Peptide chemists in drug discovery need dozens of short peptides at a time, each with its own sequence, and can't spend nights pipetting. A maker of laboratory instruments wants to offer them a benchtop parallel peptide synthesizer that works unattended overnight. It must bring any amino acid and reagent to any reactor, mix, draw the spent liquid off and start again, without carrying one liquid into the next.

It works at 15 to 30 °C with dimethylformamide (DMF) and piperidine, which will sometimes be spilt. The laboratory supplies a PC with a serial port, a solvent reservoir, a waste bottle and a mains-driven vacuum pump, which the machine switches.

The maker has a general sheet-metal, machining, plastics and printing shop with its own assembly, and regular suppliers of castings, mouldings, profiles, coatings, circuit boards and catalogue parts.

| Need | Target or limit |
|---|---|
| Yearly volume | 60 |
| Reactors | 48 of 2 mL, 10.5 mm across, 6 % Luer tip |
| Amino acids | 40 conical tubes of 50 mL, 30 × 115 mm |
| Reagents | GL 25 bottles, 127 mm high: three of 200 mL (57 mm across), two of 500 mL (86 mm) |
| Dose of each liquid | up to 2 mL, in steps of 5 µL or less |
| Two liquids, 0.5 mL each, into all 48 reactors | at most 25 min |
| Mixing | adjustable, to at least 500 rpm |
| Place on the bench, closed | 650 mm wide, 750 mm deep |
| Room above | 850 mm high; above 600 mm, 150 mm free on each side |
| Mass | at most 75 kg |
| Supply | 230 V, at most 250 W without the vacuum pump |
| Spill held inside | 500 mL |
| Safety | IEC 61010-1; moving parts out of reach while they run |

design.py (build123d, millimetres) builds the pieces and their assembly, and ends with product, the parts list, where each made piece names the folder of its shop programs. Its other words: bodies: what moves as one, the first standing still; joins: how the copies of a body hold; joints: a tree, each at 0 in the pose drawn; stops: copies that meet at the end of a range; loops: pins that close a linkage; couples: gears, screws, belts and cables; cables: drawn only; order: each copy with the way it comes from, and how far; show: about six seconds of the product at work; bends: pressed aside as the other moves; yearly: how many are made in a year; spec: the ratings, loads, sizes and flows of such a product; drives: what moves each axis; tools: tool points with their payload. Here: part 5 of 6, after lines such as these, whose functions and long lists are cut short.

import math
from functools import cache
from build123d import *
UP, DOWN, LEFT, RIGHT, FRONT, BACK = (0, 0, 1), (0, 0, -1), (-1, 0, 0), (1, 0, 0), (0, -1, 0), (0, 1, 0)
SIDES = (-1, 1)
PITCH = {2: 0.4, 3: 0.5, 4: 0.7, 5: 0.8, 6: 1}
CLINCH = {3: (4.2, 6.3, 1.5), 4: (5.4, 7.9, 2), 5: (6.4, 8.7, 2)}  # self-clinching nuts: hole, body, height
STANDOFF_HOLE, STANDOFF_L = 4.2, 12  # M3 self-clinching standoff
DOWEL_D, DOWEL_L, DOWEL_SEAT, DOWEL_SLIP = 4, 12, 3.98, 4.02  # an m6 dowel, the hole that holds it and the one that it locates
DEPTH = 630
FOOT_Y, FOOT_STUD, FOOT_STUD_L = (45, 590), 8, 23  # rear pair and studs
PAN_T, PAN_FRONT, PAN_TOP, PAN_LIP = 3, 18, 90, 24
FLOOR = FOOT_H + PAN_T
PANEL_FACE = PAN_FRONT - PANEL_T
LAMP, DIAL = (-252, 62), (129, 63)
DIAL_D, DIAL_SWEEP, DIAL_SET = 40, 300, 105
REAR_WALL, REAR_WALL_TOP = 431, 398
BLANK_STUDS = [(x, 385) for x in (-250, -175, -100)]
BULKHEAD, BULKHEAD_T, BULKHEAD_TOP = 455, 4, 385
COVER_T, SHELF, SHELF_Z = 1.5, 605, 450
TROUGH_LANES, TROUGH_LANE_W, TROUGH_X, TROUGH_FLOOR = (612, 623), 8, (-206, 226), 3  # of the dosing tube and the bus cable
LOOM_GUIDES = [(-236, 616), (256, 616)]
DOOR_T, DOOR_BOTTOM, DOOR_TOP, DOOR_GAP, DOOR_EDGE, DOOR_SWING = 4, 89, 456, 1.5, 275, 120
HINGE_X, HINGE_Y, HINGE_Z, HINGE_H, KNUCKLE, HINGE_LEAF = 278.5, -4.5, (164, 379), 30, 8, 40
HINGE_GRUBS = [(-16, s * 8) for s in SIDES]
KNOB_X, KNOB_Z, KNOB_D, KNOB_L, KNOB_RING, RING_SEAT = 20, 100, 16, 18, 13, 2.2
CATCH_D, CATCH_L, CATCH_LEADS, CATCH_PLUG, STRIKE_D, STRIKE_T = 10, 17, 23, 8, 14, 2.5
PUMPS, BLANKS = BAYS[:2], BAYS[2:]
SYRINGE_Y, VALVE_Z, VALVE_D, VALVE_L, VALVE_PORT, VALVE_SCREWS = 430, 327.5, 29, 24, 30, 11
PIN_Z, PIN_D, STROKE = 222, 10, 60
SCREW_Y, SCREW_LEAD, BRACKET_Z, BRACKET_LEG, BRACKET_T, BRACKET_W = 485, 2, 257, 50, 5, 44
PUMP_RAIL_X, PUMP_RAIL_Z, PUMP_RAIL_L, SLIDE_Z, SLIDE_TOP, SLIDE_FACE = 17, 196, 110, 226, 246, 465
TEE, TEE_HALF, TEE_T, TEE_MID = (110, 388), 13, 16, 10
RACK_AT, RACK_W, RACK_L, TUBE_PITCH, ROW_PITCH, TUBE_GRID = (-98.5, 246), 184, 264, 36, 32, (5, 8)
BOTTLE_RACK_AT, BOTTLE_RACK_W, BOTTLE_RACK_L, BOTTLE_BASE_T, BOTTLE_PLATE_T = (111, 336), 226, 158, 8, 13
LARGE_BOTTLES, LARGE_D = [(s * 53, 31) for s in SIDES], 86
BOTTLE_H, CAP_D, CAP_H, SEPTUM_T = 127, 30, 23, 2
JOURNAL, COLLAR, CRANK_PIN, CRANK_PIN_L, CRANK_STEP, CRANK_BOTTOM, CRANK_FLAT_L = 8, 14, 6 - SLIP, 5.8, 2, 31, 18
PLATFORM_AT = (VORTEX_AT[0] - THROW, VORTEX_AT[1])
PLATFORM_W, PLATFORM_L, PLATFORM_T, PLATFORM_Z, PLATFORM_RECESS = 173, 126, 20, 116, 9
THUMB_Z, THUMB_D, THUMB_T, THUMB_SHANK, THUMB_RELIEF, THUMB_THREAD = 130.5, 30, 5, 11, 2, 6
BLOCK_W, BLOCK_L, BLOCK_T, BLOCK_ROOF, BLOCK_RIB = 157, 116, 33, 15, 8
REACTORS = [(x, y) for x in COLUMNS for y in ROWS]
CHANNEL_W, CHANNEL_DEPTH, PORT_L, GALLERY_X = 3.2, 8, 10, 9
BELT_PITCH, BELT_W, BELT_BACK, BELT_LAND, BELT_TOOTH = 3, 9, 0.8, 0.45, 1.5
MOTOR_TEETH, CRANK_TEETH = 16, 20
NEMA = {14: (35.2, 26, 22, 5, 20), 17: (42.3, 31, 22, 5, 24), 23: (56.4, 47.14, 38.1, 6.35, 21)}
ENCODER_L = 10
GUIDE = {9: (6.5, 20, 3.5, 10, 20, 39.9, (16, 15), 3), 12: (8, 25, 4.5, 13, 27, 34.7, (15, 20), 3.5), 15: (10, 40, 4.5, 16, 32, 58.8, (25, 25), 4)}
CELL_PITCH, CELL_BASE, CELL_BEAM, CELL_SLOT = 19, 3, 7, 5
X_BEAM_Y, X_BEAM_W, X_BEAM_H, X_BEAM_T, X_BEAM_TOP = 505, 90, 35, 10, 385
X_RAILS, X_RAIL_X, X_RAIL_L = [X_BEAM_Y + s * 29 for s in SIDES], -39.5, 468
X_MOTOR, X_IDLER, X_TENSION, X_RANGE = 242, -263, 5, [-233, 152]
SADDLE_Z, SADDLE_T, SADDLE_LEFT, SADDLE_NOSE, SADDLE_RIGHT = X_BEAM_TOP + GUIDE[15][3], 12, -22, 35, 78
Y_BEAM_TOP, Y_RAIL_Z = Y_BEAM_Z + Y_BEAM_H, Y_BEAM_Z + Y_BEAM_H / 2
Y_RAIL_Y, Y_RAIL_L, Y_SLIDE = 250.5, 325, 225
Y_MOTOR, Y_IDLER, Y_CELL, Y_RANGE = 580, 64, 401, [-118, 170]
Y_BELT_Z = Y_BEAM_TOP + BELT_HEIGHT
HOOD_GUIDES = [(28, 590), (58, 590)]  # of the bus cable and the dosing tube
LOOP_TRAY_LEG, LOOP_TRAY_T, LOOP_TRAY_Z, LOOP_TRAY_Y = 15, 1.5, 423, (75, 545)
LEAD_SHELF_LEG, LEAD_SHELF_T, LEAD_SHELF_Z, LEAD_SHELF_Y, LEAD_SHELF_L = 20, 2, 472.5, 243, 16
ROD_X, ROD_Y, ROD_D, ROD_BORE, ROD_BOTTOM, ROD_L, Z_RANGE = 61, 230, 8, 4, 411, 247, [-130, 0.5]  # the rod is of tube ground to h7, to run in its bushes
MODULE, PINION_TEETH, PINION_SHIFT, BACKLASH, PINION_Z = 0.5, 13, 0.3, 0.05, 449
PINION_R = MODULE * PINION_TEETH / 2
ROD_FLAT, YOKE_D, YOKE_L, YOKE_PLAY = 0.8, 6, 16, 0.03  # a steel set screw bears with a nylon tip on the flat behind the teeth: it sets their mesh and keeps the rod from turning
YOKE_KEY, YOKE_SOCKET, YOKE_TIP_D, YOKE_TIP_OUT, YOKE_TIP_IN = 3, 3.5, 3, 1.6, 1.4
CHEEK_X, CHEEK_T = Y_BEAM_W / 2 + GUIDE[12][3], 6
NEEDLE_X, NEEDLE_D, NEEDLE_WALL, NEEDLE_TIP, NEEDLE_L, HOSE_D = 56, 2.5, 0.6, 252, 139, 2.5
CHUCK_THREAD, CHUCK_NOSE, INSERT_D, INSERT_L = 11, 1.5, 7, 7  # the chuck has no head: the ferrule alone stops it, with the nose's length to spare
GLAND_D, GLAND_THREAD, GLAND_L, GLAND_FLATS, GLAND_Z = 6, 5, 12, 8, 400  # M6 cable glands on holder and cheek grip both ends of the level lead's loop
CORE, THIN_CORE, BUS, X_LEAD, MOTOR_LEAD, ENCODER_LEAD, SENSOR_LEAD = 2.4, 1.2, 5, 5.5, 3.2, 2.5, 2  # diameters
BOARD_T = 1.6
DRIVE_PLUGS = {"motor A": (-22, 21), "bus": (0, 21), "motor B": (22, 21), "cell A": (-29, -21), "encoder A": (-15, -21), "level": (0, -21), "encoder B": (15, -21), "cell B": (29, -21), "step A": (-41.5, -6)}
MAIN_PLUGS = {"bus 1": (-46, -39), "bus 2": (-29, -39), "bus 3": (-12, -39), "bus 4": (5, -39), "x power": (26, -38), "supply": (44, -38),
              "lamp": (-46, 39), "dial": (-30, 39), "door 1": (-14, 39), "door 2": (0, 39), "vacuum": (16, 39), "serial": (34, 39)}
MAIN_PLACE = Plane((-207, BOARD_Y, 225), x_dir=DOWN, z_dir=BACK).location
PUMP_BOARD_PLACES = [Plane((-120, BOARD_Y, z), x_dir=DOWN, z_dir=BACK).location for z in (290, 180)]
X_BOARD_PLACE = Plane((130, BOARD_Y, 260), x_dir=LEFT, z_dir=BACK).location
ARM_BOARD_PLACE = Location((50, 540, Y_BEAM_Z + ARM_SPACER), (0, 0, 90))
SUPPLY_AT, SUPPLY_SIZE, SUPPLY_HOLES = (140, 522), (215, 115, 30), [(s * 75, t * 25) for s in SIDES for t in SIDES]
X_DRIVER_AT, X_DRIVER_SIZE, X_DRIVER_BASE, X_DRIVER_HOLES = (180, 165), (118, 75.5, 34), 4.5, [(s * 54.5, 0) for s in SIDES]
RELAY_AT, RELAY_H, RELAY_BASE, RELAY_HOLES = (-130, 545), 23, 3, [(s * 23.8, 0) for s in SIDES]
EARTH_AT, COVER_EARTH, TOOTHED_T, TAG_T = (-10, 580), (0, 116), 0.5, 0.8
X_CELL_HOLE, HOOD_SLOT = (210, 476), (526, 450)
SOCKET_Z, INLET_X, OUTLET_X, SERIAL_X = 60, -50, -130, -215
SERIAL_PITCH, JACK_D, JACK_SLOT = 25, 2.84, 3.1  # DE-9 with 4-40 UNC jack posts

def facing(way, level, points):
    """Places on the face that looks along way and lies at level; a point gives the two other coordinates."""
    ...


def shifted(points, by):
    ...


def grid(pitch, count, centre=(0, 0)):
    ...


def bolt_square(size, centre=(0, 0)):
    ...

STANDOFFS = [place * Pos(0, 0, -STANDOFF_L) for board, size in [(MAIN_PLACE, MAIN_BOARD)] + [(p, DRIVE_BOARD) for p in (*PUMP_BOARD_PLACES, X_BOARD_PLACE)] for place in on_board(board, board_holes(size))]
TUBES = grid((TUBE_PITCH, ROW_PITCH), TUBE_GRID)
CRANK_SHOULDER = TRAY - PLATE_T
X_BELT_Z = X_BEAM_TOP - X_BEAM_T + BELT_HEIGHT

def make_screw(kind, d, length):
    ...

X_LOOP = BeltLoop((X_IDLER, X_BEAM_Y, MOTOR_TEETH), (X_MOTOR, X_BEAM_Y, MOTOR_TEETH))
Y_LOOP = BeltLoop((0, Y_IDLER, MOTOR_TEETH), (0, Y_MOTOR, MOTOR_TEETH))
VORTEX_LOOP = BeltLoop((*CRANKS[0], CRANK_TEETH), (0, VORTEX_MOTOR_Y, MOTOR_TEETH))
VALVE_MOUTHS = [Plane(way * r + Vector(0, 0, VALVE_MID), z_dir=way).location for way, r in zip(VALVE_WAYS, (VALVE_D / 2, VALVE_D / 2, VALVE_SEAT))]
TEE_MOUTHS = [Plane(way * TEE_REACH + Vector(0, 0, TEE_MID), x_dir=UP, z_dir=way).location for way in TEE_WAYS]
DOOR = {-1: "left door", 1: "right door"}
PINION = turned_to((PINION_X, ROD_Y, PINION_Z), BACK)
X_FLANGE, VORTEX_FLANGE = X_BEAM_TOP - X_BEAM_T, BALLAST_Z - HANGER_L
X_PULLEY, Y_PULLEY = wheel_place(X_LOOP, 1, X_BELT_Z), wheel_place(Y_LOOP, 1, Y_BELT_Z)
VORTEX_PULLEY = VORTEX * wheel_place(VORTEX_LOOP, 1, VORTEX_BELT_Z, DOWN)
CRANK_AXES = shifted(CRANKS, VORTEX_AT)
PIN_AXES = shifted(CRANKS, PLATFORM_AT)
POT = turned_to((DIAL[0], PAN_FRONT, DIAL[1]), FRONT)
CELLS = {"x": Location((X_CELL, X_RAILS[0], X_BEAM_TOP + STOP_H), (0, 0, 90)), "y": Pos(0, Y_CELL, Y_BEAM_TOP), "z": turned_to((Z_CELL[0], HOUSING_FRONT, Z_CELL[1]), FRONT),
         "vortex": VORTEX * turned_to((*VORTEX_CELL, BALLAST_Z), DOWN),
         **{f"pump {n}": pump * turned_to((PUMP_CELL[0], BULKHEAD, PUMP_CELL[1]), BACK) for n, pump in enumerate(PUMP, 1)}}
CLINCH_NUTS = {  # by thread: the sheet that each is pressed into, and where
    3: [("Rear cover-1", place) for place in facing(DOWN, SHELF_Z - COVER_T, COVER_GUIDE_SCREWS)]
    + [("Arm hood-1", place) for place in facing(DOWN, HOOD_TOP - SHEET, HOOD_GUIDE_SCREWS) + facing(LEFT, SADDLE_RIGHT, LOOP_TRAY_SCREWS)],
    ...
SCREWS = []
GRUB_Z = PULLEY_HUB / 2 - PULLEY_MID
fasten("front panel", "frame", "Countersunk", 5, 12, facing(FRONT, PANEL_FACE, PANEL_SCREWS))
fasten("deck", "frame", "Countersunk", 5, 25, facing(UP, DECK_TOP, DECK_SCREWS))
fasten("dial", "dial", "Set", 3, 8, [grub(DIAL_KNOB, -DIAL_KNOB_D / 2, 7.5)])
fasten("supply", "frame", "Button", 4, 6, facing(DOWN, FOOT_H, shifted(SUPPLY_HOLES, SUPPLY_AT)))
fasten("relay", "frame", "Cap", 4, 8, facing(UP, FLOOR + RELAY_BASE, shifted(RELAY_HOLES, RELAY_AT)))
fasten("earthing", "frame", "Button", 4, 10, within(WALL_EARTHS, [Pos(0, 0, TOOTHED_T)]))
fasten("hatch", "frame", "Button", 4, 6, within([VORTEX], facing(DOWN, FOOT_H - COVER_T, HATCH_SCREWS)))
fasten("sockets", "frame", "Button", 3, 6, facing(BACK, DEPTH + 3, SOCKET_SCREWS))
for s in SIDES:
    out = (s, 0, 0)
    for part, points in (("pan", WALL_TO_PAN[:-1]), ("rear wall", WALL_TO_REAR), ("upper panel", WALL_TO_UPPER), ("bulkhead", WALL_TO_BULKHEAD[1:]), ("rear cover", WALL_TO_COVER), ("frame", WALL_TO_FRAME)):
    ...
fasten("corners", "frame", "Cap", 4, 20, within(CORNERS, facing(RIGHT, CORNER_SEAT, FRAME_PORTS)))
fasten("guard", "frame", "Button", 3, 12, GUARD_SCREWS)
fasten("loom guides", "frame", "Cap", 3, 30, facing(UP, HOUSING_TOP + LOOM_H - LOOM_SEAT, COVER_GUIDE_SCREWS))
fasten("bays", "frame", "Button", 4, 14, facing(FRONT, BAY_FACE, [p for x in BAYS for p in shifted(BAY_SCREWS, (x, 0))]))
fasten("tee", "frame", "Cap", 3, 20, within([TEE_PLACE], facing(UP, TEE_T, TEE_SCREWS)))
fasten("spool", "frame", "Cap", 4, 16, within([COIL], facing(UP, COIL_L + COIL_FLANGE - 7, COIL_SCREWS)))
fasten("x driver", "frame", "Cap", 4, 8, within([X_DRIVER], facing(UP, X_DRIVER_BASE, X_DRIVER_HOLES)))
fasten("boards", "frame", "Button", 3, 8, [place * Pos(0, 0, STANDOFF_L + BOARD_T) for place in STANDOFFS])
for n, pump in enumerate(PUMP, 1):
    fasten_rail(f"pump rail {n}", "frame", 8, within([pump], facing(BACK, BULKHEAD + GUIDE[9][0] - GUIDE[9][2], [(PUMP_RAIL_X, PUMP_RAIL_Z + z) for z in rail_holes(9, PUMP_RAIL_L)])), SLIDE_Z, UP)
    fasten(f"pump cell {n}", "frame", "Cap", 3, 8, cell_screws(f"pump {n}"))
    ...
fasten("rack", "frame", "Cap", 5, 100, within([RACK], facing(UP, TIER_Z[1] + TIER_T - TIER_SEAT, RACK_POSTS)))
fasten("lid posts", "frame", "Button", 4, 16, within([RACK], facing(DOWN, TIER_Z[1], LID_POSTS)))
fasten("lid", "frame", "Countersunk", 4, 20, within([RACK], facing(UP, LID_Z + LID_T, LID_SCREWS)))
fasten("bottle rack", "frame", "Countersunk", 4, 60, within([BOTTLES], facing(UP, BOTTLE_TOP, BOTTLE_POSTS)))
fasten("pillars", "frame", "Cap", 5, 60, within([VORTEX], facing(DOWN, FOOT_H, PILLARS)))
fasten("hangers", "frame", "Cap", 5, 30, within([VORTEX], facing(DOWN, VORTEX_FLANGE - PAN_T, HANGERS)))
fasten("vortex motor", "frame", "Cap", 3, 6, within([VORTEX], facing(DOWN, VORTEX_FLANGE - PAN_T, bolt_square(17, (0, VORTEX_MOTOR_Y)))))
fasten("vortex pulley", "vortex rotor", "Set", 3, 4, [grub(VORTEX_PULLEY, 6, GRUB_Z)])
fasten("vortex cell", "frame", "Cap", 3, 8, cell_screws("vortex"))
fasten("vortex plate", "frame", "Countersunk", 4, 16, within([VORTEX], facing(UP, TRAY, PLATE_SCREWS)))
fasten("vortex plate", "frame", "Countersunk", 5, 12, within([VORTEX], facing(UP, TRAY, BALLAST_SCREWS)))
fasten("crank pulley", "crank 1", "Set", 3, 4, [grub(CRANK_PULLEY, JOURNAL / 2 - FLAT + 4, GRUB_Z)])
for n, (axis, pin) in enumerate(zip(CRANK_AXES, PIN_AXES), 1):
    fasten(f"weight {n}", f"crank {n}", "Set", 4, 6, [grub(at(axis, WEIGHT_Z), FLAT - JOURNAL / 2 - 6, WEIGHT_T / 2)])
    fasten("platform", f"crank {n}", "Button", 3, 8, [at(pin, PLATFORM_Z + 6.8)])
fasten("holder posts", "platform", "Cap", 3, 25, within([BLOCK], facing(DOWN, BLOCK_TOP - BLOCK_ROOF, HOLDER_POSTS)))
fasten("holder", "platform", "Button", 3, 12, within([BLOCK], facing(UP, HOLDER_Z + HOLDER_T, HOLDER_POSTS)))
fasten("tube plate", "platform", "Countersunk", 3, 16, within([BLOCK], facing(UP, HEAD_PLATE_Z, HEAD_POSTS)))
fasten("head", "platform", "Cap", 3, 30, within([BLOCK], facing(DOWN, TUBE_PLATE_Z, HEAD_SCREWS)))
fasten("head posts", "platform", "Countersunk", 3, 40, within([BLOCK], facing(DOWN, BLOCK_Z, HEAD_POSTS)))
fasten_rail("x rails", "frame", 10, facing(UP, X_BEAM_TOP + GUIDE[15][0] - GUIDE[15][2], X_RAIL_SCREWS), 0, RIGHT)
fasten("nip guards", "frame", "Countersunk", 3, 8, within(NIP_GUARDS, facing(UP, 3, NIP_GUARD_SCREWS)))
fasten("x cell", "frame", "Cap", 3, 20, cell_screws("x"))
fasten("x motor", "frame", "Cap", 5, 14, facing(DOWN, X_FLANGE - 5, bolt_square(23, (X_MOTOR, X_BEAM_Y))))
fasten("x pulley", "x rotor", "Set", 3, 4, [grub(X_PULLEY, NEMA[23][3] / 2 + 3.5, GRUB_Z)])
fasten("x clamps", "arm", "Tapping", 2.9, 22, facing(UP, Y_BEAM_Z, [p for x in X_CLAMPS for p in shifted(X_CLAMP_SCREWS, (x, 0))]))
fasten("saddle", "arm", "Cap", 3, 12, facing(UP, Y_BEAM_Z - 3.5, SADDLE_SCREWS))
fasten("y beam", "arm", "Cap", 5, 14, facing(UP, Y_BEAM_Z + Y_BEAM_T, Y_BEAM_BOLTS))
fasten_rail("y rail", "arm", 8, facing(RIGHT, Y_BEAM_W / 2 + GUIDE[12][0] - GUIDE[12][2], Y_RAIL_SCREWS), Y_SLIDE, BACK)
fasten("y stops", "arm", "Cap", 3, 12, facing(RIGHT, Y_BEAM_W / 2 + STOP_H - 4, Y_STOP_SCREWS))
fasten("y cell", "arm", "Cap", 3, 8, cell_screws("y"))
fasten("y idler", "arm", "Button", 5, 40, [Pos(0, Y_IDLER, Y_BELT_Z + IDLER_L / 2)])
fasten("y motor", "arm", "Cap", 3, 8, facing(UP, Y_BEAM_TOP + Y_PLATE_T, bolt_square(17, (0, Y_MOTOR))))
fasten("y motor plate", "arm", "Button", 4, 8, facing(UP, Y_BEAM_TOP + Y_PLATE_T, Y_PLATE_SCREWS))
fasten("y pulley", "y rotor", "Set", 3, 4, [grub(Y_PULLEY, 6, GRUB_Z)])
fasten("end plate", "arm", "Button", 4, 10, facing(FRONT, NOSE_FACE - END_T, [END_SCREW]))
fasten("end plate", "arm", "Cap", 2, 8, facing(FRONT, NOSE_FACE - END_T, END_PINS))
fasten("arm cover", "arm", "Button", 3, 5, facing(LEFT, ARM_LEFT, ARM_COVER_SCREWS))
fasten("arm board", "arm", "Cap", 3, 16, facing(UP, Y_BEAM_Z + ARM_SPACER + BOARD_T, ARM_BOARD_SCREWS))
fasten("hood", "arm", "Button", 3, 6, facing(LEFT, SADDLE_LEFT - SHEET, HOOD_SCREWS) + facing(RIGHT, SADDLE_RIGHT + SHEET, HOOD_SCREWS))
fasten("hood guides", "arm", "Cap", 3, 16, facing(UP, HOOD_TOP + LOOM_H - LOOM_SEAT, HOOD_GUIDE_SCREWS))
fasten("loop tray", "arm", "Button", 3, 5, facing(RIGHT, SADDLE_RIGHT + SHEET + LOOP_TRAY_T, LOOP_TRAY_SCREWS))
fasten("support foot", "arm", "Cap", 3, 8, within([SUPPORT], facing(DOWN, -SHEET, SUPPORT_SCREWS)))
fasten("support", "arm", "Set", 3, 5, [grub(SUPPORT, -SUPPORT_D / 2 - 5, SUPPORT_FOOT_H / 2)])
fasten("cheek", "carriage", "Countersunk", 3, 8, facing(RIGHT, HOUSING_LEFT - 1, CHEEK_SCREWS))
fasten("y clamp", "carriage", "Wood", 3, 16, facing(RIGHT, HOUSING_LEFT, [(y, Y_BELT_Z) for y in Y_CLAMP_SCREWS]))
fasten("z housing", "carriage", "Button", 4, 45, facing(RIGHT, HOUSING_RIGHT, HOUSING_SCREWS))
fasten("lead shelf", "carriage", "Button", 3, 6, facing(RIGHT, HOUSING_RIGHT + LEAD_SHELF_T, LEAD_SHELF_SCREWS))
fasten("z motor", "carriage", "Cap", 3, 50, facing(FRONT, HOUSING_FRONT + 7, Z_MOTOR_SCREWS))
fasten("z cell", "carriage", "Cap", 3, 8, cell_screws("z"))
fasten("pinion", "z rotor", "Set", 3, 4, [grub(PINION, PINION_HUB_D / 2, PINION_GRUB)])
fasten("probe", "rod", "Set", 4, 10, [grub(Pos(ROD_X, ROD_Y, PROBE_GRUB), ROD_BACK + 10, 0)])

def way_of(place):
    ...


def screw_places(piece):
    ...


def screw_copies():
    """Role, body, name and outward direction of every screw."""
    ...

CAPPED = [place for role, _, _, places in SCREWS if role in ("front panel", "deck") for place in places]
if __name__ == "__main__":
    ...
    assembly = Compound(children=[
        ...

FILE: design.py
        *[place * make_screw("Cap", 5, 60) for place in screw_places("Cap screw M5x60")],  # Cap screw M5x60
        *[place * make_screw("Cap", 5, 100) for place in screw_places("Cap screw M5x100")],  # Cap screw M5x100
        *[place * make_screw("Countersunk", 3, 6) for place in screw_places("Countersunk screw M3x6")],  # Countersunk screw M3x6
        *[place * make_screw("Countersunk", 3, 8) for place in screw_places("Countersunk screw M3x8")],  # Countersunk screw M3x8
        *[place * make_screw("Countersunk", 3, 16) for place in screw_places("Countersunk screw M3x16")],  # Countersunk screw M3x16
        *[place * make_screw("Countersunk", 3, 40) for place in screw_places("Countersunk screw M3x40")],  # Countersunk screw M3x40
        *[place * make_screw("Countersunk", 4, 12) for place in screw_places("Countersunk screw M4x12")],  # Countersunk screw M4x12
        *[place * make_screw("Countersunk", 4, 16) for place in screw_places("Countersunk screw M4x16")],  # Countersunk screw M4x16
        *[place * make_screw("Countersunk", 4, 20) for place in screw_places("Countersunk screw M4x20")],  # Countersunk screw M4x20
        *[place * make_screw("Countersunk", 4, 60) for place in screw_places("Countersunk screw M4x60")],  # Countersunk screw M4x60
        *[place * make_screw("Countersunk", 5, 12) for place in screw_places("Countersunk screw M5x12")],  # Countersunk screw M5x12
        *[place * make_screw("Countersunk", 5, 25) for place in screw_places("Countersunk screw M5x25")],  # Countersunk screw M5x25
        *[place * make_screw("Set", 3, 4) for place in screw_places("Set screw M3x4")],  # Set screw M3x4
        *[place * make_screw("Set", 3, 5) for place in screw_places("Set screw M3x5")],  # Set screw M3x5
        *[place * make_screw("Set", 3, 8) for place in screw_places("Set screw M3x8")],  # Set screw M3x8
        *[place * make_screw("Set", 4, 4) for place in screw_places("Set screw M4x4")],  # Set screw M4x4
        *[place * make_screw("Set", 4, 6) for place in screw_places("Set screw M4x6")],  # Set screw M4x6
        *[place * make_screw("Set", 4, 10) for place in screw_places("Set screw M4x10")],  # Set screw M4x10
        *[place * make_screw("Tapping", 2.9, 22) for place in screw_places("Tapping screw 2.9x22")],  # Tapping screw 2.9x22
        *[place * make_screw("Wood", 3, 16) for place in screw_places("Wood screw 3x16")],  # Wood screw 3x16
    ])


# ---------------------------------------------------------------- the product

ALU, SHEET_ALU, PROFILE, STEEL, STAINLESS, POM = "aluminium 6061-T6", "aluminium 5052-H32", "aluminium 6063-T6", "steel DC01", "stainless steel 303", "acetal (POM)"
WHITE, WHITE_PAINT, GREY_PAINT, BLACK, BLACK_PAINT = "#f1f1ef plastic", "#e6e6e3 paint", "#9b9da2 paint", "#25252a plastic", "#17171a paint"


def thread(male, d, start, end, pitch=None):
    return {"male": male, "d": d, "pitch": pitch or PITCH[d], "from": list(start), "to": list(end)}


def tapped(places, d, depth):
    return [thread(False, d, place.position, (place * Pos(0, 0, -depth)).position) for place in places]


def bought(name, material, finish, grams, *threads, **more):
    return {"bought": name, "material": material, "finish": finish, "grams": grams, **({"threads": list(threads)} if threads else {}), **more}


MADE = {
    (STEEL, WHITE_PAINT): ["Base pan", "Hatch", "Rear cover"],
    (STEEL, "#c4c4c4 paint"): ["Bulkhead"],
    (STEEL, "zinc steel"): ["Vortex motor plate", "Y motor plate"],
    ("mild steel S235", "zinc steel"): ["Ballast", "Counterweight", "Pillar", "Hanger"],
    (STEEL, GREY_PAINT): ["Left wall", "Right wall"],
    (SHEET_ALU, GREY_PAINT): ["Upper panel", "Arm cover"],
    (SHEET_ALU, WHITE_PAINT): ["Rear wall", "Window blank", "Name plate"],
    (SHEET_ALU, BLACK_PAINT): ["Arm hood", "End plate"],
    (SHEET_ALU, "aluminium"): ["Dial scale"],
    (PROFILE, "aluminium"): ["Fascia", "Side bar", "X beam", "Y beam", "Pump bracket", "Loop tray", "Lead shelf", "Floor dam"],
    (ALU, "aluminium"): ["Frame corner", "Dial knob", "Door knob", "Platform", "Reactor holder", "Vortex plate", "Pump slide", "Saddle", "Stop block", "Beam nose", "Carriage cheek", "Z housing", "Support foot", "Valve adapter"],
    (ALU, BLACK_PAINT): ["Pump plate", "Blank plate"],
    ("PP", WHITE): ["Front panel", "Deck", "Rack base", "Rack tier", "Rack post", "Lid post", "Rack lid", "Septum clamp", "Bottle base", "Bottle plate", "Bay roof", "Loop trough", "Coil spool"],
    ("PP", BLACK): ["Reactor block", "Tube plate", "Head plate", "Manifold"],
    ("PTFE", WHITE): ["Wash well", "Wash cup", "Head liner"],
    (POM, WHITE): ["Holder post", "Head post"],
    (POM, BLACK): ["Loom guide", "Probe holder"],
    (POM, "#8d8d90 plastic"): ["Upper bush", "Lower bush"],
    ("PA12", BLACK): ["X belt clamp", "Y belt clamp", "Nip guard"],
    ("acrylic", "clear"): ["Door", "Guard", "Guard strip", "Guard block"],
    ("silicone", "white rubber"): ["Septum mat"],
    ("foam", "white rubber"): ["Head gasket", "Plate gasket", "Deck seal"],  # closed-cell EPDM, which bears splashes of DMF
    (STAINLESS, "stainless steel"): ["Crank", "Drive pin", "Thumb screw", "Needle chuck"],
    ("stainless steel 304", "stainless steel"): ["Z rod", "Tube support"],
    ("stainless steel 316", "#a9d68f paint"): ["Needle"],
    ("brass C360", "brass"): ["Pinion"],
    ("FR4", "green plastic"): ["Main board", "Drive board"],
}
pieces = {name: {"folder": name.lower().replace(" ", "_"), "material": material, "finish": finish} for (material, finish), names in MADE.items() for name in names}
pieces["Thumb screw"]["threads"] = [thread(True, THUMB_THREAD, (0, 0, -THUMB_SHANK), (0, 0, -THUMB_RELIEF))]
pieces["Platform"]["threads"] = tapped(facing(RIGHT, PLATFORM_W / 2, [(0, THUMB_Z - PLATFORM_Z)]), THUMB_THREAD, (PLATFORM_W - BLOCK_W) / 2)
pieces["Needle chuck"]["threads"] = [thread(True, 6, (0, 0, 0), (0, 0, CHUCK_THREAD))]

STANDARD = {"Cap": "ISO4762", "Button": "ISO7380", "Countersunk": "ISO10642", "Set": "ISO4026", "Tapping": "TAPPING", "Wood": "WOOD"}
pieces |= {name: {"bought": f"{STANDARD[name.split()[0]]} {name.split()[-1]}", "finish": "stainless steel"} for _, _, name, _ in SCREWS}
pieces["Countersunk screw M4x20"]["finish"] = "blackened steel"
pieces["Countersunk screw M4x12"]["finish"] = "zinc steel"  # part of the face that the door's magnet draws
pieces |= {name: {"bought": size} for name, size in {
    **{f"Clinch nut M{d}": f"CLINCH M{d}" for d in CLINCH}, "Standoff": f"STANDOFF M3x{STANDOFF_L}", "Stud": "STUD M3x8", "Earth stud": "STUD M4x10", "Probe insert": f"INSERT M6x{INSERT_L}",
    "Nut": "ISO4032 M3", "Earth nut": "ISO4032 M4", "Idler nut": "ISO4032 M5", "Foot nut": f"ISO4032 M{FOOT_STUD}", "Yoke nut": f"ISO4035 M{YOKE_D}", "Tag nut": "ISO4035 M6", "Crank clip": "DIN6799 6",
    "Rack dowel": "ISO2338 6x16", "Dowel": f"ISO2338 {DOWEL_D}x{DOWEL_L}", "Flag pin": "ISO2338 2x16", "X flag": "ISO2338 2x20", "Grip ring": "ORING 14x2", "Buffer": "FOOT 8x3",
    **{f"{use} bearing {ring}": f"BEARING {size}" for use, size in (("Platform", 626), ("Pinion", 623)) for ring in ("inner", "outer")}}.items()}
pieces["Stud"]["finish"] = WHITE_PAINT
pieces["Tag nut"]["finish"] = "stainless steel"


def motor_unit(names, unit, size, grams):
    holes = [] if size == 23 else tapped(facing(UP, 0, bolt_square(size)), 3, 4.5)
    parts = [bought(unit, "laminated steel", "#2b2b2e paint", grams, *holes), bought(unit, STAINLESS, "ground steel", 4 if size < 23 else 7), bought(unit, "PC", "black plastic", 12)]
    return dict(zip(names, parts))


def guide_unit(name, size, form, length, rail_grams, runner_grams):
    unit = f"profile rail and carriage miniature {size}, {form}, {length} long"
    return {f"{name} rail": bought(unit, "bearing steel", "ground steel", rail_grams), f"{name} runner": bought(unit, "bearing steel", "steel", runner_grams, *tapped(facing(UP, GUIDE[size][3], grid(GUIDE[size][6], (2, 2))), 3, GUIDE[size][7]))}


def pulley_unit(teeth, bore, grams):
    hub = teeth / 2 - 2
    return bought(f"HTD 3M belt pulley with one set screw, {teeth} teeth, 9 mm belt, bore {bore}", "aluminium 6061", "aluminium", grams, thread(False, 3, (bore / 2, 0, GRUB_Z), (hub, 0, GRUB_Z)))


def belt_unit(loop, form):
    return bought(f"timing belt HTD 3M, 9 wide, {form}, {loop.teeth * BELT_PITCH} long", "rubber", "black rubber", round(loop.teeth * 0.06), flexible=True)


LAMP_UNIT, POT_UNIT, HINGE_UNIT = "panel indicator lamp 12 mm, LED, 24 V DC, green", "rotary potentiometer 24 mm, 10k linear, round shaft, M8", "clamp-on glass door hinge 30 x 40, nickelled, 120 deg"
SCREW_UNIT, VALVE_UNIT, SYRINGE_UNIT = "lead screw stepper motor 17 x 34, Tr8 x 2, 100 long, 1.3 A", "three-port rotary plug valve, PCTFE and PTFE, M6 ports", "glass pump syringe 5 mL, 60 mm stroke, M6"
JACK_UNIT, YOKE_UNIT = "D-sub jack post 4-40 UNC with nut", "set screw with nylon tip M6 x 16, socket 3"
REACTOR_UNIT, IDLER_UNIT = "2 mL PP reactor with PTFE frit and Luer tip", "toothed idler HTD 3M, 16 teeth, on shielded ball bearings, bore 5"
VALVE_THREAD, PORT_THREAD = [thread(True, 6, (0, 0, -length), (0, 0, 0)) for length in (6, PORT_L)]
NECK = thread(True, 25, (0, 0, BOTTLE_H - 16), (0, 0, BOTTLE_H), 3.5)
pieces |= {
    "Foot": bought("rubber foot 38 x 25 with stud M8 x 23, 70 kg", "rubber", "black rubber", 55, thread(True, FOOT_STUD, (0, 0, 0), (0, 0, FOOT_STUD_L), 1.25)),
    "Dam seal": bought("neutral-cure silicone sealant, bead of 4 mm", "silicone", "grey rubber", 10),
    "Screw cap": bought("cover cap for M5 countersunk socket screw", "HDPE", WHITE, 0.12),
    "Grommet": bought("push-in rubber grommet for a 20 mm hole, bore 8, 3 mm panel", "rubber", "black rubber", 3),
    "Small grommet": bought("push-in rubber grommet for a 10 mm hole, bore 7, 3 mm panel", "rubber", "black rubber", 0.6),
    **{f"Crank bearing {ring}": bought("flanged ball bearing F688-2RS, 8 x 16 x 5, clearance C3", "bearing steel", "ground steel", grams) for ring, grams in (("inner", 1.4), ("outer", 3.4))},
    "Ring spacer": bought("bearing spacer sleeve 10 x 8.2 x 15", "steel", "steel", 3),
    "Gasket stop": bought("spacer sleeve 5 x 3.2 x 4", "stainless steel 316", "stainless steel", 0.37),
    "Buffer spacer": bought("spacer sleeve 15 x 4.5 x 29", "aluminium", "aluminium", 12.6),
    "Short buffer spacer": bought("spacer sleeve 15 x 4.5 x 4", "aluminium", "aluminium", 1.7),
    "X buffer": bought("rubber stop buffer 15 x 15 M4, 70 Shore A, one tapped hole", "rubber", "black rubber", 4.7, *tapped(facing(DOWN, 0, [(0, 0)]), 4, 4)),
    "Bearing cup": bought("rubber bearing cup 19 x 22 x 8.5 with two lips, EPDM", "rubber EPDM", "black rubber", 1),
    "Tube sleeve": bought("silicone sleeve 5 x 2.5 x 19", "silicone", "white rubber", 0.33),
    "Idler screw": bought("ultra-low head socket screw M5 x 30, head 9 x 1.5", "stainless steel 304", "stainless steel", 5, thread(True, 5, (0, 0, -30), (0, 0, 0))),
    "Nylon screw": bought("nylon cheese head screw M3 x 16", "PA6", WHITE, 0.18, thread(True, 3, (0, 0, -16), (0, 0, 0))),
    "Plate stop": bought("spacer sleeve 8 x 4.3 x 2", "stainless steel 316", "stainless steel", 0.56),
    "Washer": bought("large or penny washer ISO7093 M3, 9 x 0.8, zinc steel", "mild steel", "zinc steel", 0.35),
    "Toothed washer": bought("toothed lock washer DIN 6797 A 4.3", "spring steel", "zinc steel", 0.11),
    "Crank seal": bought("V-ring shaft seal VA-14, EPDM", "rubber EPDM", "black rubber", 0.5),
    "Yoke screw": bought(YOKE_UNIT, "steel, 45H", "black steel", 2.25, thread(True, YOKE_D, (0, 0, YOKE_TIP_OUT), (0, 0, YOKE_L))),
    "Yoke tip": bought(YOKE_UNIT, "pa66", "white nylon", 0.024),
    "Level tag": bought("solder tag M6, straight", "brass, tinned", "tinned", 0.36),
    "Lead gland": bought("miniature cable gland M6 x 1, cable 1.8 to 2.5 mm, EPDM seal", "brass", "nickel", 4.4, thread(True, GLAND_D, (0, 0, -GLAND_THREAD), (0, 0, 0))),
    "Door strike": bought("steel strike disc 14 x 2.5, countersunk for M4", "mild steel", "nickel", 2.4),
    "Lamp": bought(LAMP_UNIT, "PA6", "black plastic", 4, thread(True, 12, (0, 0, -22), (0, 0, 0), 1)),
    "Lamp lens": bought(LAMP_UNIT, "PC", "#128a2e plastic", 0.4),
    "Lamp nut": bought(LAMP_UNIT, "brass", "nickel", 2, thread(False, 12, (0, 0, 0), (0, 0, 3), 1)),
    "Potentiometer": bought(POT_UNIT, "steel", "zinc steel", 16, thread(True, 8, (0, 0, 0), (0, 0, 10), 0.75)),
    "Potentiometer shaft": bought(POT_UNIT, "aluminium", "aluminium", 1.6),
    "Potentiometer nut": bought(POT_UNIT, "steel", "zinc steel", 0.9, thread(False, 8, (0, 0, 0), (0, 0, 2), 0.75)),
    "Power supply": bought("enclosed power supply 24 V 200 W, 8.8 A, 215 x 115 x 30", "aluminium", "aluminium", 660, *tapped(facing(DOWN, 0, SUPPLY_HOLES), 4, 4)),
    "X driver": bought("stepper driver for 20 to 50 V DC, 5.6 A peak, step and direction, 118 x 75.5 x 34", "aluminium", "#2b2b2e paint", 280),
    "Vacuum pump relay": bought("solid state relay 240 V 10 A, input 3 to 32 V DC, with touch cover", "PBT", "black plastic", 103),
    "Earth tag": bought("ring terminal M4, 1.5 mm2", "copper", "tin", 1),
    "Mains inlet": bought("IEC appliance inlet with switch, filter and fuse T5A, C14, 10 A 250 V, screwed", "PA6", "black plastic", 40),
    "Vacuum pump outlet": bought("IEC appliance outlet C13, 10 A 250 V, screwed", "PA6", "black plastic", 14),
    "Serial socket": bought("D-sub 9 panel socket", "steel", "zinc steel", 7),
    "Jack post": bought(JACK_UNIT, "brass", "nickel", 0.95, thread(True, JACK_D, (0, 0, -8), (0, 0, 0), 0.635)),
    "Jack nut": bought(JACK_UNIT, "brass", "nickel", 0.18, thread(False, JACK_D, (0, 0, 0), (0, 0, 1.6), 0.635)),
    "Door catch": bought("round magnetic catch 10 x 17 with reed contact, 24 V 0.5 A", "PA6", WHITE, 4),
    "Hinge base": bought(HINGE_UNIT, "brass", "nickel", 26),
    "Hinge clamp": bought(HINGE_UNIT, "brass", "nickel", 44, *tapped(facing(BACK, DOOR_T + 3.3 - HINGE_Y, HINGE_GRUBS), 4, 3)),
    "Photocell": bought(f"slotted photocell 5 V, {CELL_SLOT} mm slot", "PC", "black plastic", 1.5),
    "Board spacer": bought("spacer sleeve 6 x 3.2 x 8", "aluminium", "aluminium", 0.45),
    "Idler spacer": bought("spacer sleeve 10 x 5.3 x 10", "aluminium", "aluminium", 1.5),
    **motor_unit(("X motor", "X motor shaft", "X encoder"), "NEMA 23 stepper motor 56 x 56, 1.2 N m, 4 A, 1.2 mH, with quadrature encoder", 23, 700),
    **motor_unit(("Arm motor", "Arm motor shaft", "Arm encoder"), "NEMA 17 stepper motor 42 x 40, 0.42 N m, 1.5 A, 2.8 mH, with quadrature encoder", 17, 276),
    **motor_unit(("Valve motor", "Valve motor shaft", "Valve encoder"), "NEMA 14 stepper motor 35 x 34, 0.18 N m, 0.8 A, with optical index disc", 14, 165),
    **motor_unit(("Vortex motor", "Vortex motor shaft"), "NEMA 17 stepper motor 42 x 34, 0.26 N m, 1.3 A", 17, 214),
    **motor_unit(("Plunger motor",), SCREW_UNIT, 17, 214),
    "Lead screw": bought(SCREW_UNIT, "stainless steel 304", "rolled steel", 38, thread(True, 8, (0, 0, 3), (0, 0, 100), SCREW_LEAD)),
    "Lead nut": bought(SCREW_UNIT, "brass", "brass", 12, thread(False, 8, (0, 0, -11.5), (0, 0, 3.5), SCREW_LEAD)),
    **guide_unit("X", 15, "long", X_RAIL_L, 497, 92), **guide_unit("Y", 12, "standard", Y_RAIL_L, 211, 34), **guide_unit("Pump", 9, "long", PUMP_RAIL_L, 42, 26),
    "X pulley": pulley_unit(MOTOR_TEETH, NEMA[23][3], 6), "Motor pulley": pulley_unit(MOTOR_TEETH, NEMA[17][3], 7), "Crank pulley": pulley_unit(CRANK_TEETH, JOURNAL, 10),
    "Idler": bought(IDLER_UNIT, "aluminium 6061", "aluminium", 4), "Idler sleeve": bought(IDLER_UNIT, "steel", "steel", 3.5),
    "X belt": belt_unit(X_LOOP, "open"), "Y belt": belt_unit(Y_LOOP, "open"), "Vortex belt": belt_unit(VORTEX_LOOP, "endless"),
    "Valve body": bought(VALVE_UNIT, "PTFE", "#cfcfd4 plastic", 28, *tapped(VALVE_MOUTHS, 6, 6)),
    "Valve plug": bought(VALVE_UNIT, "PTFE", WHITE, 3),
    "Tube fitting": bought("flangeless fitting M6 with ferrule for 2.5 mm tube, 35 bar", "PP", "#cfcfd4 plastic", 0.8, VALVE_THREAD),
    "Waste fitting": bought("PEEK tube fitting M6 with knurled nut, for 6 x 4 tube", "PEEK", "#a89d84 plastic", 2.6, PORT_THREAD),
    "Port plug": bought("screw plug M6 x 12 with hexagon socket and PTFE seal", "stainless steel 316", "stainless steel", 3.2, PORT_THREAD),
    "Tube tee": bought("PEEK Y connector, three M6 flat-bottomed ports, bore 1.5, 35 bar", "PEEK", "#a89d84 plastic", 15.5, *tapped(TEE_MOUTHS, 6, 6)),
    "Ferrule": bought("gripper ferrule for 2.5 mm tube in M6 flat-bottomed ports, PTFE face", "stainless steel 316", "stainless steel", 0.2),
    "Syringe collar": bought(SYRINGE_UNIT, "stainless steel 316", "stainless steel", 10, thread(True, 6, (0, 0, 0), (0, 0, 6))),
    "Syringe barrel": bought(SYRINGE_UNIT, "glass", "clear", 13), "Syringe foot": bought(SYRINGE_UNIT, "PTFE", WHITE, 1), "Syringe ring": bought(SYRINGE_UNIT, "rubber EPDM", "black rubber", 0.06),
    "Piston": bought(SYRINGE_UNIT, "PTFE", WHITE, 1.4), "Plunger": bought(SYRINGE_UNIT, "stainless steel 316", "stainless steel", 17),
    "Conical tube": bought("conical tube 50 mL, 30 x 115", "PP", "#e3e4dc plastic", 9),
    "Small bottle": bought("reagent bottle 200 mL, GL 25", "glass", "clear", 125, NECK), "Large bottle": bought("reagent bottle 500 mL, GL 25", "glass", "clear", 200, NECK),
    "Bottle cap": bought("open screw cap GL 25", "PBT", "#e2241d plastic", 7, thread(False, 25, (0, 0, -18), (0, 0, -SEPTUM_T), 3.5)),
    "Bottle septum": bought("cross-slit septum for GL 25, silicone faced with PTFE", "silicone", "white rubber", 1.1),
    "Reactor": bought(REACTOR_UNIT, "PP", "#d9dee8 plastic", 1), "Frit": bought(REACTOR_UNIT, "PTFE", WHITE, 0.25),
}

ALL_SCREWS = list(screw_copies())
ALL_CLINCH_NUTS = [(f"Clinch nut M{d}-{k}", sheet, way_of(place)) for d, nuts in CLINCH_NUTS.items() for k, (sheet, place) in enumerate(nuts, 1)]


def several(name, first, last=None):
    """Copies 1 to first, or first to last."""
    return [f"{name}-{k}" for k in (range(1, first + 1) if last is None else range(first, last + 1))]


def each(n, *names):
    return [f"{name}-{n}" for name in names]


def screws_of(role):
    return [name for r, _, name, _ in ALL_SCREWS if r == role]


PHOTOCELL = {name: f"Photocell-{k}" for k, name in enumerate(CELLS, 1)}
bodies = {
    "frame": ["Base pan-1"],
    "arm": each(1, "Saddle", "X flag", "Y beam", "Beam nose", "End plate", "Y rail", "Idler spacer", "Y motor plate", "Arm motor", "Arm encoder", "Y belt", "Arm cover", "Arm hood", "Support foot", "Tube support", "Loop tray")
    + several("X runner", 2) + several("X belt clamp", 2) + several("Board spacer", 4) + several("Stop block", 2, 3) + several("Buffer", 2) + several("Loom guide", 3, 4) + several("Dowel", 5, 8)
    + [name for name, sheet, _ in ALL_CLINCH_NUTS if sheet == "Arm hood-1"] + ["Drive board-4", "Idler sleeve-2", "Tube sleeve-2", PHOTOCELL["y"]],
    "carriage": each(1, "Y runner", "Carriage cheek", "Y belt clamp", "Z housing", "Lead shelf", "Yoke screw", "Yoke tip", "Yoke nut", "Upper bush", "Lower bush", "Pinion bearing outer") + each(2, "Arm motor", "Arm encoder", "Lead gland") + [PHOTOCELL["z"]],
    "rod": each(1, "Z rod", "Probe holder", "Level tag", "Tag nut", "Lead gland", "Ferrule", "Needle chuck", "Needle") + several("Probe insert", 2) + ["Flag pin-4"],
    "x rotor": ["X motor shaft-1", "X pulley-1"], "x idler": ["Idler-1"],
    "y rotor": ["Arm motor shaft-1", "Motor pulley-2"], "y idler": ["Idler-2"],
    "z rotor": ["Arm motor shaft-2", "Pinion-1", "Pinion bearing inner-1"],
    "vortex rotor": ["Vortex motor shaft-1", "Motor pulley-1"],
    "platform": each(1, "Platform", "Thumb screw", "Reactor block", "Reactor holder", "Tube plate", "Head plate", "Head gasket", "Head liner", "Manifold", "Waste fitting") + ["Dowel-9"]
    + several("Platform bearing outer", 4) + several("Bearing cup", 4) + several("Nylon screw", 2)
    + several("Holder post", 4) + several("Head post", 4) + several("Gasket stop", 4) + several("Port plug", 6) + several("Reactor", len(REACTORS)) + several("Frit", len(REACTORS)),
    "dial": ["Potentiometer shaft-1", "Dial knob-1"],
}
for n in range(1, 5):
    bodies[f"crank {n}"] = each(n, "Crank", "Crank clip", "Crank seal", "Counterweight", "Crank bearing inner", "Ring spacer", "Platform bearing inner", "Washer") + [f"Crank bearing inner-{n + 4}"] + ["Crank pulley-1", "Flag pin-3"] * (n == 1)
for n, s in enumerate(SIDES, 1):
    bodies[f"plunger {n}"] = each(n, "Pump runner", "Pump slide", "Drive pin", "Lead nut", "Piston", "Plunger", "Flag pin")
    bodies[f"lead screw {n}"] = [f"Lead screw-{n}"]
    bodies[f"valve {n}"] = each(n, "Valve motor shaft", "Valve plug")
    bodies[DOOR[s]] = each(n, "Door", "Door knob", "Door strike", "Grip ring") + several("Hinge clamp", 2 * n - 1, 2 * n)
for _, body, name, _ in ALL_SCREWS:
    if body != "frame":
        bodies[body].append(name)

joins = [[name, sheet, "press"] for name, sheet, _ in ALL_CLINCH_NUTS] + [["Earth stud-1", "Base pan-1", "press"], ["Earth stud-2", "Rear cover-1", "press"]]
joins += [[cap, screw, "press"] for cap, screw in zip(several("Screw cap", len(CAPPED)), screws_of("front panel") + screws_of("deck"))]
for names, other, how in (
    (several("Standoff", len(STANDOFFS)), "Bulkhead-1", "press"), (several("Stud", len(BLANK_STUDS)), "Rear wall-1", "press"),
    (several("Door catch", 2) + several("Rack dowel", 3) + ["Wash well-1"], "Deck-1", "press"), (["Name plate-1"], "Fascia-1", "glue"),
    (["Floor dam-1", "Dam seal-1"], "Base pan-1", "glue"), (["Dam seal-1"], "Floor dam-1", "glue"), (["Deck seal-1"], "Bulkhead-1", "glue"), (["Wash cup-1"], "Wash well-1", "rests"),
    (several("Dowel", 4), "X beam-1", "press"), (several("Dowel", 5, 8), "Saddle-1", "press"), (["Dowel-9"], "Platform-1", "press"), (["Tube sleeve-1"], "Loom guide-2", "press"), (["Tube sleeve-2"], "Loom guide-4", "press"),
    (["Lamp lens-1"], "Lamp-1", "press"),  # as its maker fits it
    (several("Probe insert", 2), "Probe holder-1", "press"),  # set in hot
    (["Rack base-1", "Bottle base-1"], "Deck-1", "rests"), (several("Conical tube", len(TUBES)), "Rack base-1", "rests"),
    (several("Small bottle", 3) + several("Large bottle", 2), "Bottle base-1", "rests"),
    (several("Reactor", len(REACTORS)), "Reactor block-1", "press"), (several("Crank bearing outer", 8), "Ballast-1", "press"), (several("Bearing cup", 4), "Platform-1", "press"),
    (each(1, "Upper bush", "Lower bush", "Pinion bearing outer"), "Z housing-1", "press"), (["Pinion bearing inner-1"], "Pinion-1", "glue"),
    (["X flag-1"], "Saddle-1", "press"), (["Flag pin-3"], "Counterweight-1", "press"), (["Flag pin-4"], "Probe holder-1", "press"), (["Needle-1"], "Needle chuck-1", "solder"),
):
    joins += [[name, other, how] for name in names]
for n in range(1, 5):
    joins += [[f"Crank bearing inner-{k}", f"Crank-{n}", "glue"] for k in (n, n + 4)] + [[f"Crank seal-{n}", f"Crank-{n}", "press"]]
    joins += [[f"Platform bearing outer-{n}", f"Bearing cup-{n}", "press"], ["Septum clamp-1", f"Lid post-{n}", "rests"]]
for n in (1, 2):
    joins += [[f"Drive pin-{n}", f"Pump slide-{n}", "press"], [f"Flag pin-{n}", f"Pump slide-{n}", "press"], [f"Buffer-{n}", f"Stop block-{n + 1}", "glue"]]


def hinge(name, on, point, axis, **more):
    return {"name": name, "type": "hinge", "on": on, "moves": name, "at": list(point), "axis": list(axis), **more}


def slide_joint(name, on, moves, point, axis, travel, **more):
    return {"name": name, "type": "slide", "on": on, "moves": moves, "at": list(point), "axis": list(axis), "range": travel, **more}


def over(point):
    """The joint values that bring the needle over a point of the deck."""
    return {"x": point[0] - NEEDLE_X, "y": point[1] - ROD_Y}

SHOW_TUBE, SHOW_REACTOR, SHOW_BOTTLE = shifted(TUBES, RACK_AT)[9], shifted(REACTORS, PLATFORM_AT)[26], shifted(LARGE_BOTTLES, BOTTLE_RACK_AT)[1]
BELT_RATIO = 360 / (MOTOR_TEETH * BELT_PITCH)  # degrees a millimetre
joints = [
    slide_joint("x", "frame", "arm", (0, X_BEAM_Y, SADDLE_Z), RIGHT, X_RANGE),
    slide_joint("y", "arm", "carriage", (CHEEK_X, Y_SLIDE, Y_RAIL_Z), BACK, Y_RANGE),
    slide_joint("z", "carriage", "rod", (ROD_X, ROD_Y, PINION_Z), UP, Z_RANGE, after=over(SHOW_TUBE)),  # the whole stroke is for the depth of a tube
    hinge("x rotor", "frame", X_PULLEY.position, UP), hinge("x idler", "frame", (X_IDLER, X_BEAM_Y, X_BELT_Z), UP),
    hinge("y rotor", "arm", Y_PULLEY.position, UP), hinge("y idler", "arm", (0, Y_IDLER, Y_BELT_Z), UP),
    hinge("z rotor", "carriage", PINION.position, BACK),
    *[hinge(f"crank {n}", "frame", (*axis, CRANK_SHOULDER), UP) for n, axis in enumerate(CRANK_AXES, 1)],
    hinge("vortex rotor", "frame", VORTEX_PULLEY.position, UP),
    hinge("platform", "crank 1", (*PIN_AXES[0], PLATFORM_Z + 3), UP),
    hinge("dial", "frame", POT.position, BACK, range=[-DIAL_SET, DIAL_SWEEP - DIAL_SET]),
    *[hinge(DOOR[s], "frame", (s * HINGE_X, HINGE_Y, HINGE_Z[0]), (0, 0, s), range=[0, DOOR_SWING], holds_by="hand") for s in SIDES],  # a magnet keeps each shut
]
# The X and Y belts are open lengths whose ends lie in their clamps; they are drawn closed, and as standing still
couples = [
    {"follows": "x rotor", "drive": "x", "ratio": BELT_RATIO, "between": ["X pulley-1", "X belt clamp-1"], "belt": "X belt-1"},
    {"follows": "x idler", "drive": "x rotor", "ratio": 1, "between": ["Idler-1", "X pulley-1"], "belt": "X belt-1"},
    {"follows": "y rotor", "drive": "y", "ratio": BELT_RATIO, "between": ["Motor pulley-2", "Y belt clamp-1"], "belt": "Y belt-1"},
    {"follows": "y idler", "drive": "y rotor", "ratio": 1, "between": ["Idler-2", "Motor pulley-2"], "belt": "Y belt-1"},
    {"follows": "z rotor", "drive": "z", "ratio": -math.degrees(1 / PINION_R), "between": ["Pinion-1", "Z rod-1"]},
    {"follows": "vortex rotor", "drive": "crank 1", "ratio": CRANK_TEETH / MOTOR_TEETH, "between": ["Motor pulley-1", "Crank pulley-1"], "belt": "Vortex belt-1"},
]
# Rated figures take half of each stepper's holding torque, peak figures four fifths
# At 800 mm/s the X motor gives back 22 V, and its 1.2 mH still let it pull about 100 N from the 24 V rail
drives = [
    {"joint": "x", "by": ["X motor-1", "X motor shaft-1"], "rated": 75, "peak": 120, "speed": 800},
    {"joint": "y", "by": ["Arm motor-1", "Arm motor shaft-1"], "rated": 27, "peak": 43, "speed": 600},
    {"joint": "z", "by": ["Arm motor-2", "Arm motor shaft-2"], "rated": 58, "peak": 92, "speed": 390},
    {"joint": "crank 1", "by": ["Vortex motor-1", "Vortex motor shaft-1"], "rated": 0.15, "peak": 0.25, "speed": 3600},
]
for n, x in enumerate(PUMPS, 1):
    joints += [slide_joint(f"plunger {n}", "frame", f"plunger {n}", (x + PUMP_RAIL_X, SLIDE_FACE, SLIDE_Z), UP, [-STROKE, 0]),
               hinge(f"lead screw {n}", "frame", (x, SCREW_Y, BRACKET_Z), UP), hinge(f"valve {n}", "frame", (x, SYRINGE_Y, VALVE_Z), BACK, range=[0, 180 - VALVE_PORT])]
    couples.append({"follows": f"lead screw {n}", "drive": f"plunger {n}", "ratio": -360 / SCREW_LEAD, "between": [f"Lead screw-{n}", f"Lead nut-{n}"], "unit": True})
    drives += [{"joint": f"plunger {n}", "by": [f"Plunger motor-{n}", f"Lead screw-{n}"], "rated": 120, "peak": 190, "speed": 10},
               {"joint": f"valve {n}", "by": [f"Valve motor-{n}", f"Valve motor shaft-{n}"], "rated": 0.09, "peak": 0.14, "speed": 500}]
stops = [{"joint": "z", "at": Z_RANGE[1], "between": ["Probe holder-1", "Lower bush-1"]}]
for n, s in enumerate(SIDES, 1):
    stops += [{"joint": DOOR[s], "at": 0, "between": each(n, "Door strike", "Door catch")}, {"joint": DOOR[s], "at": DOOR_SWING, "between": each(2 * n, "Hinge clamp", "Hinge base")}]

# ---------------------------------------------------------------- cables and tubes

def route(d, finish, body, *stations):
    """A cable along straight runs whose corners are rounded, to four diameters or to a point's fourth number; a body's name among the points hands it over to that body."""
    points, radii = [], []
    for station in stations:
        if isinstance(station, str):
            body = station
        else:
            x, y, z, radius, *_ = *station, 4 * d
            points.append((body, Vector(x, y, z)))
            radii.append(radius)
    ways = [(b - a).normalized() for (_, a), (_, b) in zip(points, points[1:])]
    turns = [0] + [math.tan(math.radians(u.get_angle(v)) / 2) for u, v in zip(ways, ways[1:])] + [0]
    room = [0.98 * (b - a).length / max(s + t, 0.01) for (_, a), (_, b), s, t in zip(points, points[1:], turns, turns[1:])]
    through = [(*points[0], ways[0])]
    for k, (body, corner) in enumerate(points[1:-1]):
        back = min(radii[k + 1], room[k], room[k + 1]) * turns[k + 1]
        through += [(body, corner - ways[k] * back, ways[k]), (body, corner + ways[k + 1] * back, ways[k + 1])] if back > 0.01 else [(body, corner, ways[k])]
    return as_cable(d, finish, through + [(*points[-1], ways[-1])])


def as_cable(d, finish, through):
    return {"d": d, "finish": finish, "through": [[body, [round(c, 2) for c in point], [round(c, 4) for c in way]] for body, point, way in through]}


def cores(colours, *stations):
    """Single cores that run side by side along one way in the frame."""
    for k, colour in enumerate(colours):
        step = Vector(1, 1, 1) * (k - (len(colours) - 1) / 2) * THIN_CORE
        points = [Vector(p) + step for p in stations]
        for end, beside in ((0, 1), (-1, -2)):
            way = (points[beside] - points[end]).normalized()
            points[end] -= way * step.dot(way)
        yield route(THIN_CORE, colour, "frame", *points)


def plug(place, name):
    return (place * Pos(*(MAIN_PLUGS if place is MAIN_PLACE else DRIVE_PLUGS)[name], BOARD_T)).position


def from_plug(place, name, lane):
    """The first run of a cable: straight out of its plug as far as its lane."""
    start = plug(place, name)
    return start, ((start.X, start.Y, lane) if place is ARM_BOARD_PLACE else (start.X, lane, start.Z))


def to_plug(place, name, lane):
    return from_plug(place, name, lane)[::-1]


def from_port(mouth):
    """The first run of a tube: from the bottom of its port, straight out through the fitting."""
    return [(mouth * Pos(0, 0, r)).position for r in (-6, 24)]


def rolling_loop(name, d):
    """Over the carriage's shelf, forward, down and back along the tray, and through the hood's slot to the arm board."""
    x, y, upper, lower = LANE[name], plug(ARM_BOARD_PLACE, name).Y, LEAD_SHELF_Z + d / 2, LOOP_TRAY_Z + LOOP_TRAY_T + d / 2
    return (x, 258, upper), (x, Y_LOOP_BEND, upper, LOOP_R), (x, Y_LOOP_BEND, lower, LOOP_R), "arm", (x, 440, lower), (x, 480, HOOD_SLOT[1]), (x, y, HOOD_SLOT[1]), *to_plug(ARM_BOARD_PLACE, name, HOOD_SLOT[1])


LIVE, NEUTRAL, EARTH, PLUS, SHEATH, GREY, TUBING = "brown plastic", "blue plastic", "#8fb832 plastic", "red plastic", "black rubber", "grey plastic", "#e4ebf3 plastic"
# The bends of the rolling loops travel half as far as their axes, but are drawn fixed; the ties at both ends of each loop aren't drawn
Y_LOOP_BEND, BUS_LOOP_BEND, TUBE_LOOP_BEND, X_LOOP_TOP, BUS_LOOP_Z, TUBE_LOOP_Z, LOOP_R = 125, 168, -96, 500, 535, 510, 40
TROUGH_Z, OVERHEAD, UNDER_SHELF = SHELF_Z + TROUGH_FLOOR, 396, 461
TUBE_LANE, UNDER_TEE = REAR_WALL + 5.5, (BULKHEAD - HOSE_D, TEE[1] - TEE_HALF - HOSE_D)  # three tubes pass in front of the Y connector, and one under it
LANE = {"cell A": 83.5, "motor A": 86.5, "encoder A": 89.5, "level": 92}  # the carriage's four cables are bonded side by side
INLET_BACK, OUTLET_BACK, RELAY_TOP, TERMINAL_X, TERMINAL_Z = DEPTH - 24, DEPTH - 22, FLOOR + RELAY_H, SUPPLY_AT[0] - SUPPLY_SIZE[0] / 2 + 2.5, FLOOR + 14
TERMINAL = {name: SUPPLY_AT[1] + 9.5 * k for name, k in (("L", 4), ("N", 3), ("PE", 2), ("-V", 0), ("+V", -1))}
DRIVER_Y, DRIVER_TOP = BULKHEAD + BULKHEAD_T + 25, X_DRIVER_AT[1] + X_DRIVER_SIZE[1] / 2
LEFT_RUN, MOTOR_HALF, TAG_Z = plug(MAIN_PLACE, "lamp").X, NEMA[17][0] / 2, FLOOR + TOOTHED_T + 2

# Rails
#   230 V, 5 A: mains inlet (switch and fuse in the live core) -> power supply; -> solid state relay -> outlet of the vacuum pump; earth to the outlet and to the pan's own stud, and from there on to supply and rear cover
#   24 V, 8.8 A: power supply -> main board, 7.5 A fuse -> four bus cables of five cores (24 V, 0 V, switched 24 V, RS-485 A and B)
#   24 V switched, for the motors: relays K1 and K2 in series on the main board, whose coils run through both doors' reed contacts, so an open door stops every drive;
#     a transistor behind them charges the drivers slowly, and the controller reads the doors and both contacts, so that it finds a welded one at each start
#   5 V, 0.5 A: a converter on each board, from the 24 V that is not switched -> its controller
# Drivers and inputs; each drive board has two DRV8825 drivers of 2.2 A peak in quarter steps, and its plugs bear 3 A
#   drive boards 1 and 2 (bus 1, bus 4): motor A plunger 1.3 A; motor B valve 0.8 A, encoder B its index disc
#   drive board 3 (bus 3): step A to the X driver (4 A, 5.6 A peak; 3 A from the main board's plug x power), with encoder A and cell A; motor B vortexer 1.3 A with cell B;
#     the X driver is off while its enable optocoupler is lit, so a transistor inverts the board's DISABLE for it: both drives are on together, and both off in reset
#   drive board 4 on the arm (bus 2, in a rolling loop): motor A Z and motor B Y, 1.5 A, each with encoder and cell; level, the needle's liquid sensor
#   main board: lamp, dial, door 1 and 2, vacuum (the relay's input), serial (RS-232 to the PC); each has a plug that fits no other header. There are no brakes and no fan.
cables = [
    *[route(CORE, colour, "frame", (INLET_X + x, INLET_BACK, 68), (INLET_X + x, TERMINAL[pole], 68), (15, TERMINAL[pole], 68), (15, TERMINAL[pole], TERMINAL_Z), (TERMINAL_X, TERMINAL[pole], TERMINAL_Z))
      for pole, colour, x in (("L", LIVE, 16), ("N", NEUTRAL, 8))],
    route(CORE, EARTH, "frame", (INLET_X + 16, INLET_BACK, 52), (INLET_X + 16, 596, 52), (22, 596, 52), (22, EARTH_AT[1], TAG_Z), (EARTH_AT[0] + 14, EARTH_AT[1], TAG_Z)),
    route(CORE, EARTH, "frame", (EARTH_AT[0], EARTH_AT[1] + 14, TAG_Z + TAG_T), (EARTH_AT[0], 612, TAG_Z + TAG_T), (EARTH_AT[0], 612, 55), (COVER_EARTH[0], DEPTH - 4, 94), (COVER_EARTH[0], DEPTH - 4, COVER_EARTH[1] - 14)),
    route(CORE, EARTH, "frame", (TERMINAL_X, TERMINAL["PE"], TERMINAL_Z), (EARTH_AT[0] + 11, TERMINAL["PE"], TERMINAL_Z), (EARTH_AT[0] + 11, EARTH_AT[1], TERMINAL_Z), (EARTH_AT[0] + 11, EARTH_AT[1], TAG_Z + 2)),
    route(CORE, LIVE, "frame", (INLET_X - 16, INLET_BACK, 68), (INLET_X - 16, 560, 68), (RELAY_AT[0] + 10, 560, 68), (RELAY_AT[0] + 10, 560, RELAY_TOP)),
    route(CORE, LIVE, "frame", (RELAY_AT[0] - 10, 560, RELAY_TOP), (RELAY_AT[0] - 10, 560, 66), (OUTLET_X - 10, OUTLET_BACK, 66)),
    *[route(CORE, colour, "frame", (INLET_X - x, INLET_BACK, z), (INLET_X - x, y, z), (OUTLET_X + x - 6, y, z), (OUTLET_X + x - 6, OUTLET_BACK, z)) for colour, x, y, z in ((NEUTRAL, 16, 592, 59), (EARTH, 6, 585, 52))],
    *[route(CORE, colour, "frame", (TERMINAL_X, TERMINAL[pole], TERMINAL_Z), (-85, TERMINAL[pole], TERMINAL_Z), (-85, TERMINAL[pole], 100), (pin.X, TERMINAL[pole], 100), (pin.X, TERMINAL[pole], pin.Z), pin)
      for pole, colour, pin in (("+V", PLUS, plug(MAIN_PLACE, "supply") + Vector(0, 0, -2)), ("-V", SHEATH, plug(MAIN_PLACE, "supply") + Vector(0, 0, 2)))],

    route(ENCODER_LEAD, GREY, "frame", *from_plug(MAIN_PLACE, "serial", 486), (LEFT_RUN, 486, 120), (SERIAL_X, 486, 120), (SERIAL_X, 486, SOCKET_Z), (SERIAL_X, DEPTH - 10, SOCKET_Z)),
    *cores((PLUS, SHEATH), *from_plug(MAIN_PLACE, "vacuum", 492), (LEFT_RUN, 492, 110), (RELAY_AT[0], 492, 110), (RELAY_AT[0], 492, 70), (RELAY_AT[0], 530, 70), (RELAY_AT[0], 530, RELAY_TOP)),
    *[core for name, lane, x, y, z in (("door 1", 504, -KNOB_X, 95, 74), ("door 2", 498, KNOB_X, 105, 80))
      for core in cores((PLUS, GREY), *from_plug(MAIN_PLACE, name, lane), (LEFT_RUN, lane, z), (LEFT_RUN, y, z), (x, y, z), (x, CATCH_LEADS, z), (x, CATCH_LEADS, KNOB_Z - CATCH_D / 2))],
    *cores((PLUS, GREY, SHEATH), *from_plug(MAIN_PLACE, "dial", 510), (LEFT_RUN, 510, 68), (LEFT_RUN, 80, 68), (DIAL[0], 80, 68), (DIAL[0], 50, DIAL[1]), (DIAL[0], PAN_FRONT + 12, DIAL[1])),
    *cores((PLUS, SHEATH), *from_plug(MAIN_PLACE, "lamp", 516), (LEFT_RUN, 516, LAMP[1]), (LEFT_RUN, 70, LAMP[1]), (LAMP[0], 50, LAMP[1]), (LAMP[0], PANEL_FACE + 22, LAMP[1])),

    *[route(BUS, GREY, "frame", *from_plug(MAIN_PLACE, name, lane), *to_plug(board, "bus", lane)) for name, board, lane in (("bus 1", PUMP_BOARD_PLACES[0], 500), ("bus 4", PUMP_BOARD_PLACES[1], 500), ("bus 3", X_BOARD_PLACE, 590))],
    route(BUS, GREY, "frame", *from_plug(MAIN_PLACE, "bus 2", LOOM_GUIDES[0][1]), (*LOOM_GUIDES[0], plug(MAIN_PLACE, "bus 2").Z), (*LOOM_GUIDES[0], X_LOOP_TOP), (-200, TROUGH_LANES[1], X_LOOP_TOP), (-160, TROUGH_LANES[1], TROUGH_Z + BUS / 2),
          (BUS_LOOP_BEND, TROUGH_LANES[1], TROUGH_Z + BUS / 2, LOOP_R), (BUS_LOOP_BEND, TROUGH_LANES[1], BUS_LOOP_Z, LOOP_R), "arm", (*HOOD_GUIDES[0], BUS_LOOP_Z), (*HOOD_GUIDES[0], 462), *to_plug(ARM_BOARD_PLACE, "bus", 462)),

    *[route(CORE, colour, "frame", pin, (pin.X, y, pin.Z), (pin.X, y, 215 + k), (x, y, 215 + k), (x, DRIVER_Y, 215 + k), (x, DRIVER_Y, DRIVER_TOP))
      for colour, pin, x, y, k in ((PLUS, plug(MAIN_PLACE, "x power"), 172, 608, 3), (SHEATH, plug(MAIN_PLACE, "x power") + Vector(0, 0, 4), 166, 602, 0))],
    route(ENCODER_LEAD, GREY, "frame", *from_plug(X_BOARD_PLACE, "step A", DRIVER_Y), (215, DRIVER_Y, plug(X_BOARD_PLACE, "step A").Z), (215, DRIVER_Y, DRIVER_TOP)),
    route(X_LEAD, SHEATH, "frame", (195, DRIVER_Y, DRIVER_TOP), (195, DRIVER_Y, 230), (190, 520, 280), (190, 520, X_FLANGE - 51), (X_MOTOR - NEMA[23][0] / 2, 520, X_FLANGE - 51)),
    route(ENCODER_LEAD, GREY, "frame", *from_plug(X_BOARD_PLACE, "encoder A", X_BEAM_Y), (X_MOTOR, X_BEAM_Y, plug(X_BOARD_PLACE, "encoder A").Z), (X_MOTOR, X_BEAM_Y, X_FLANGE - 56 - ENCODER_L)),
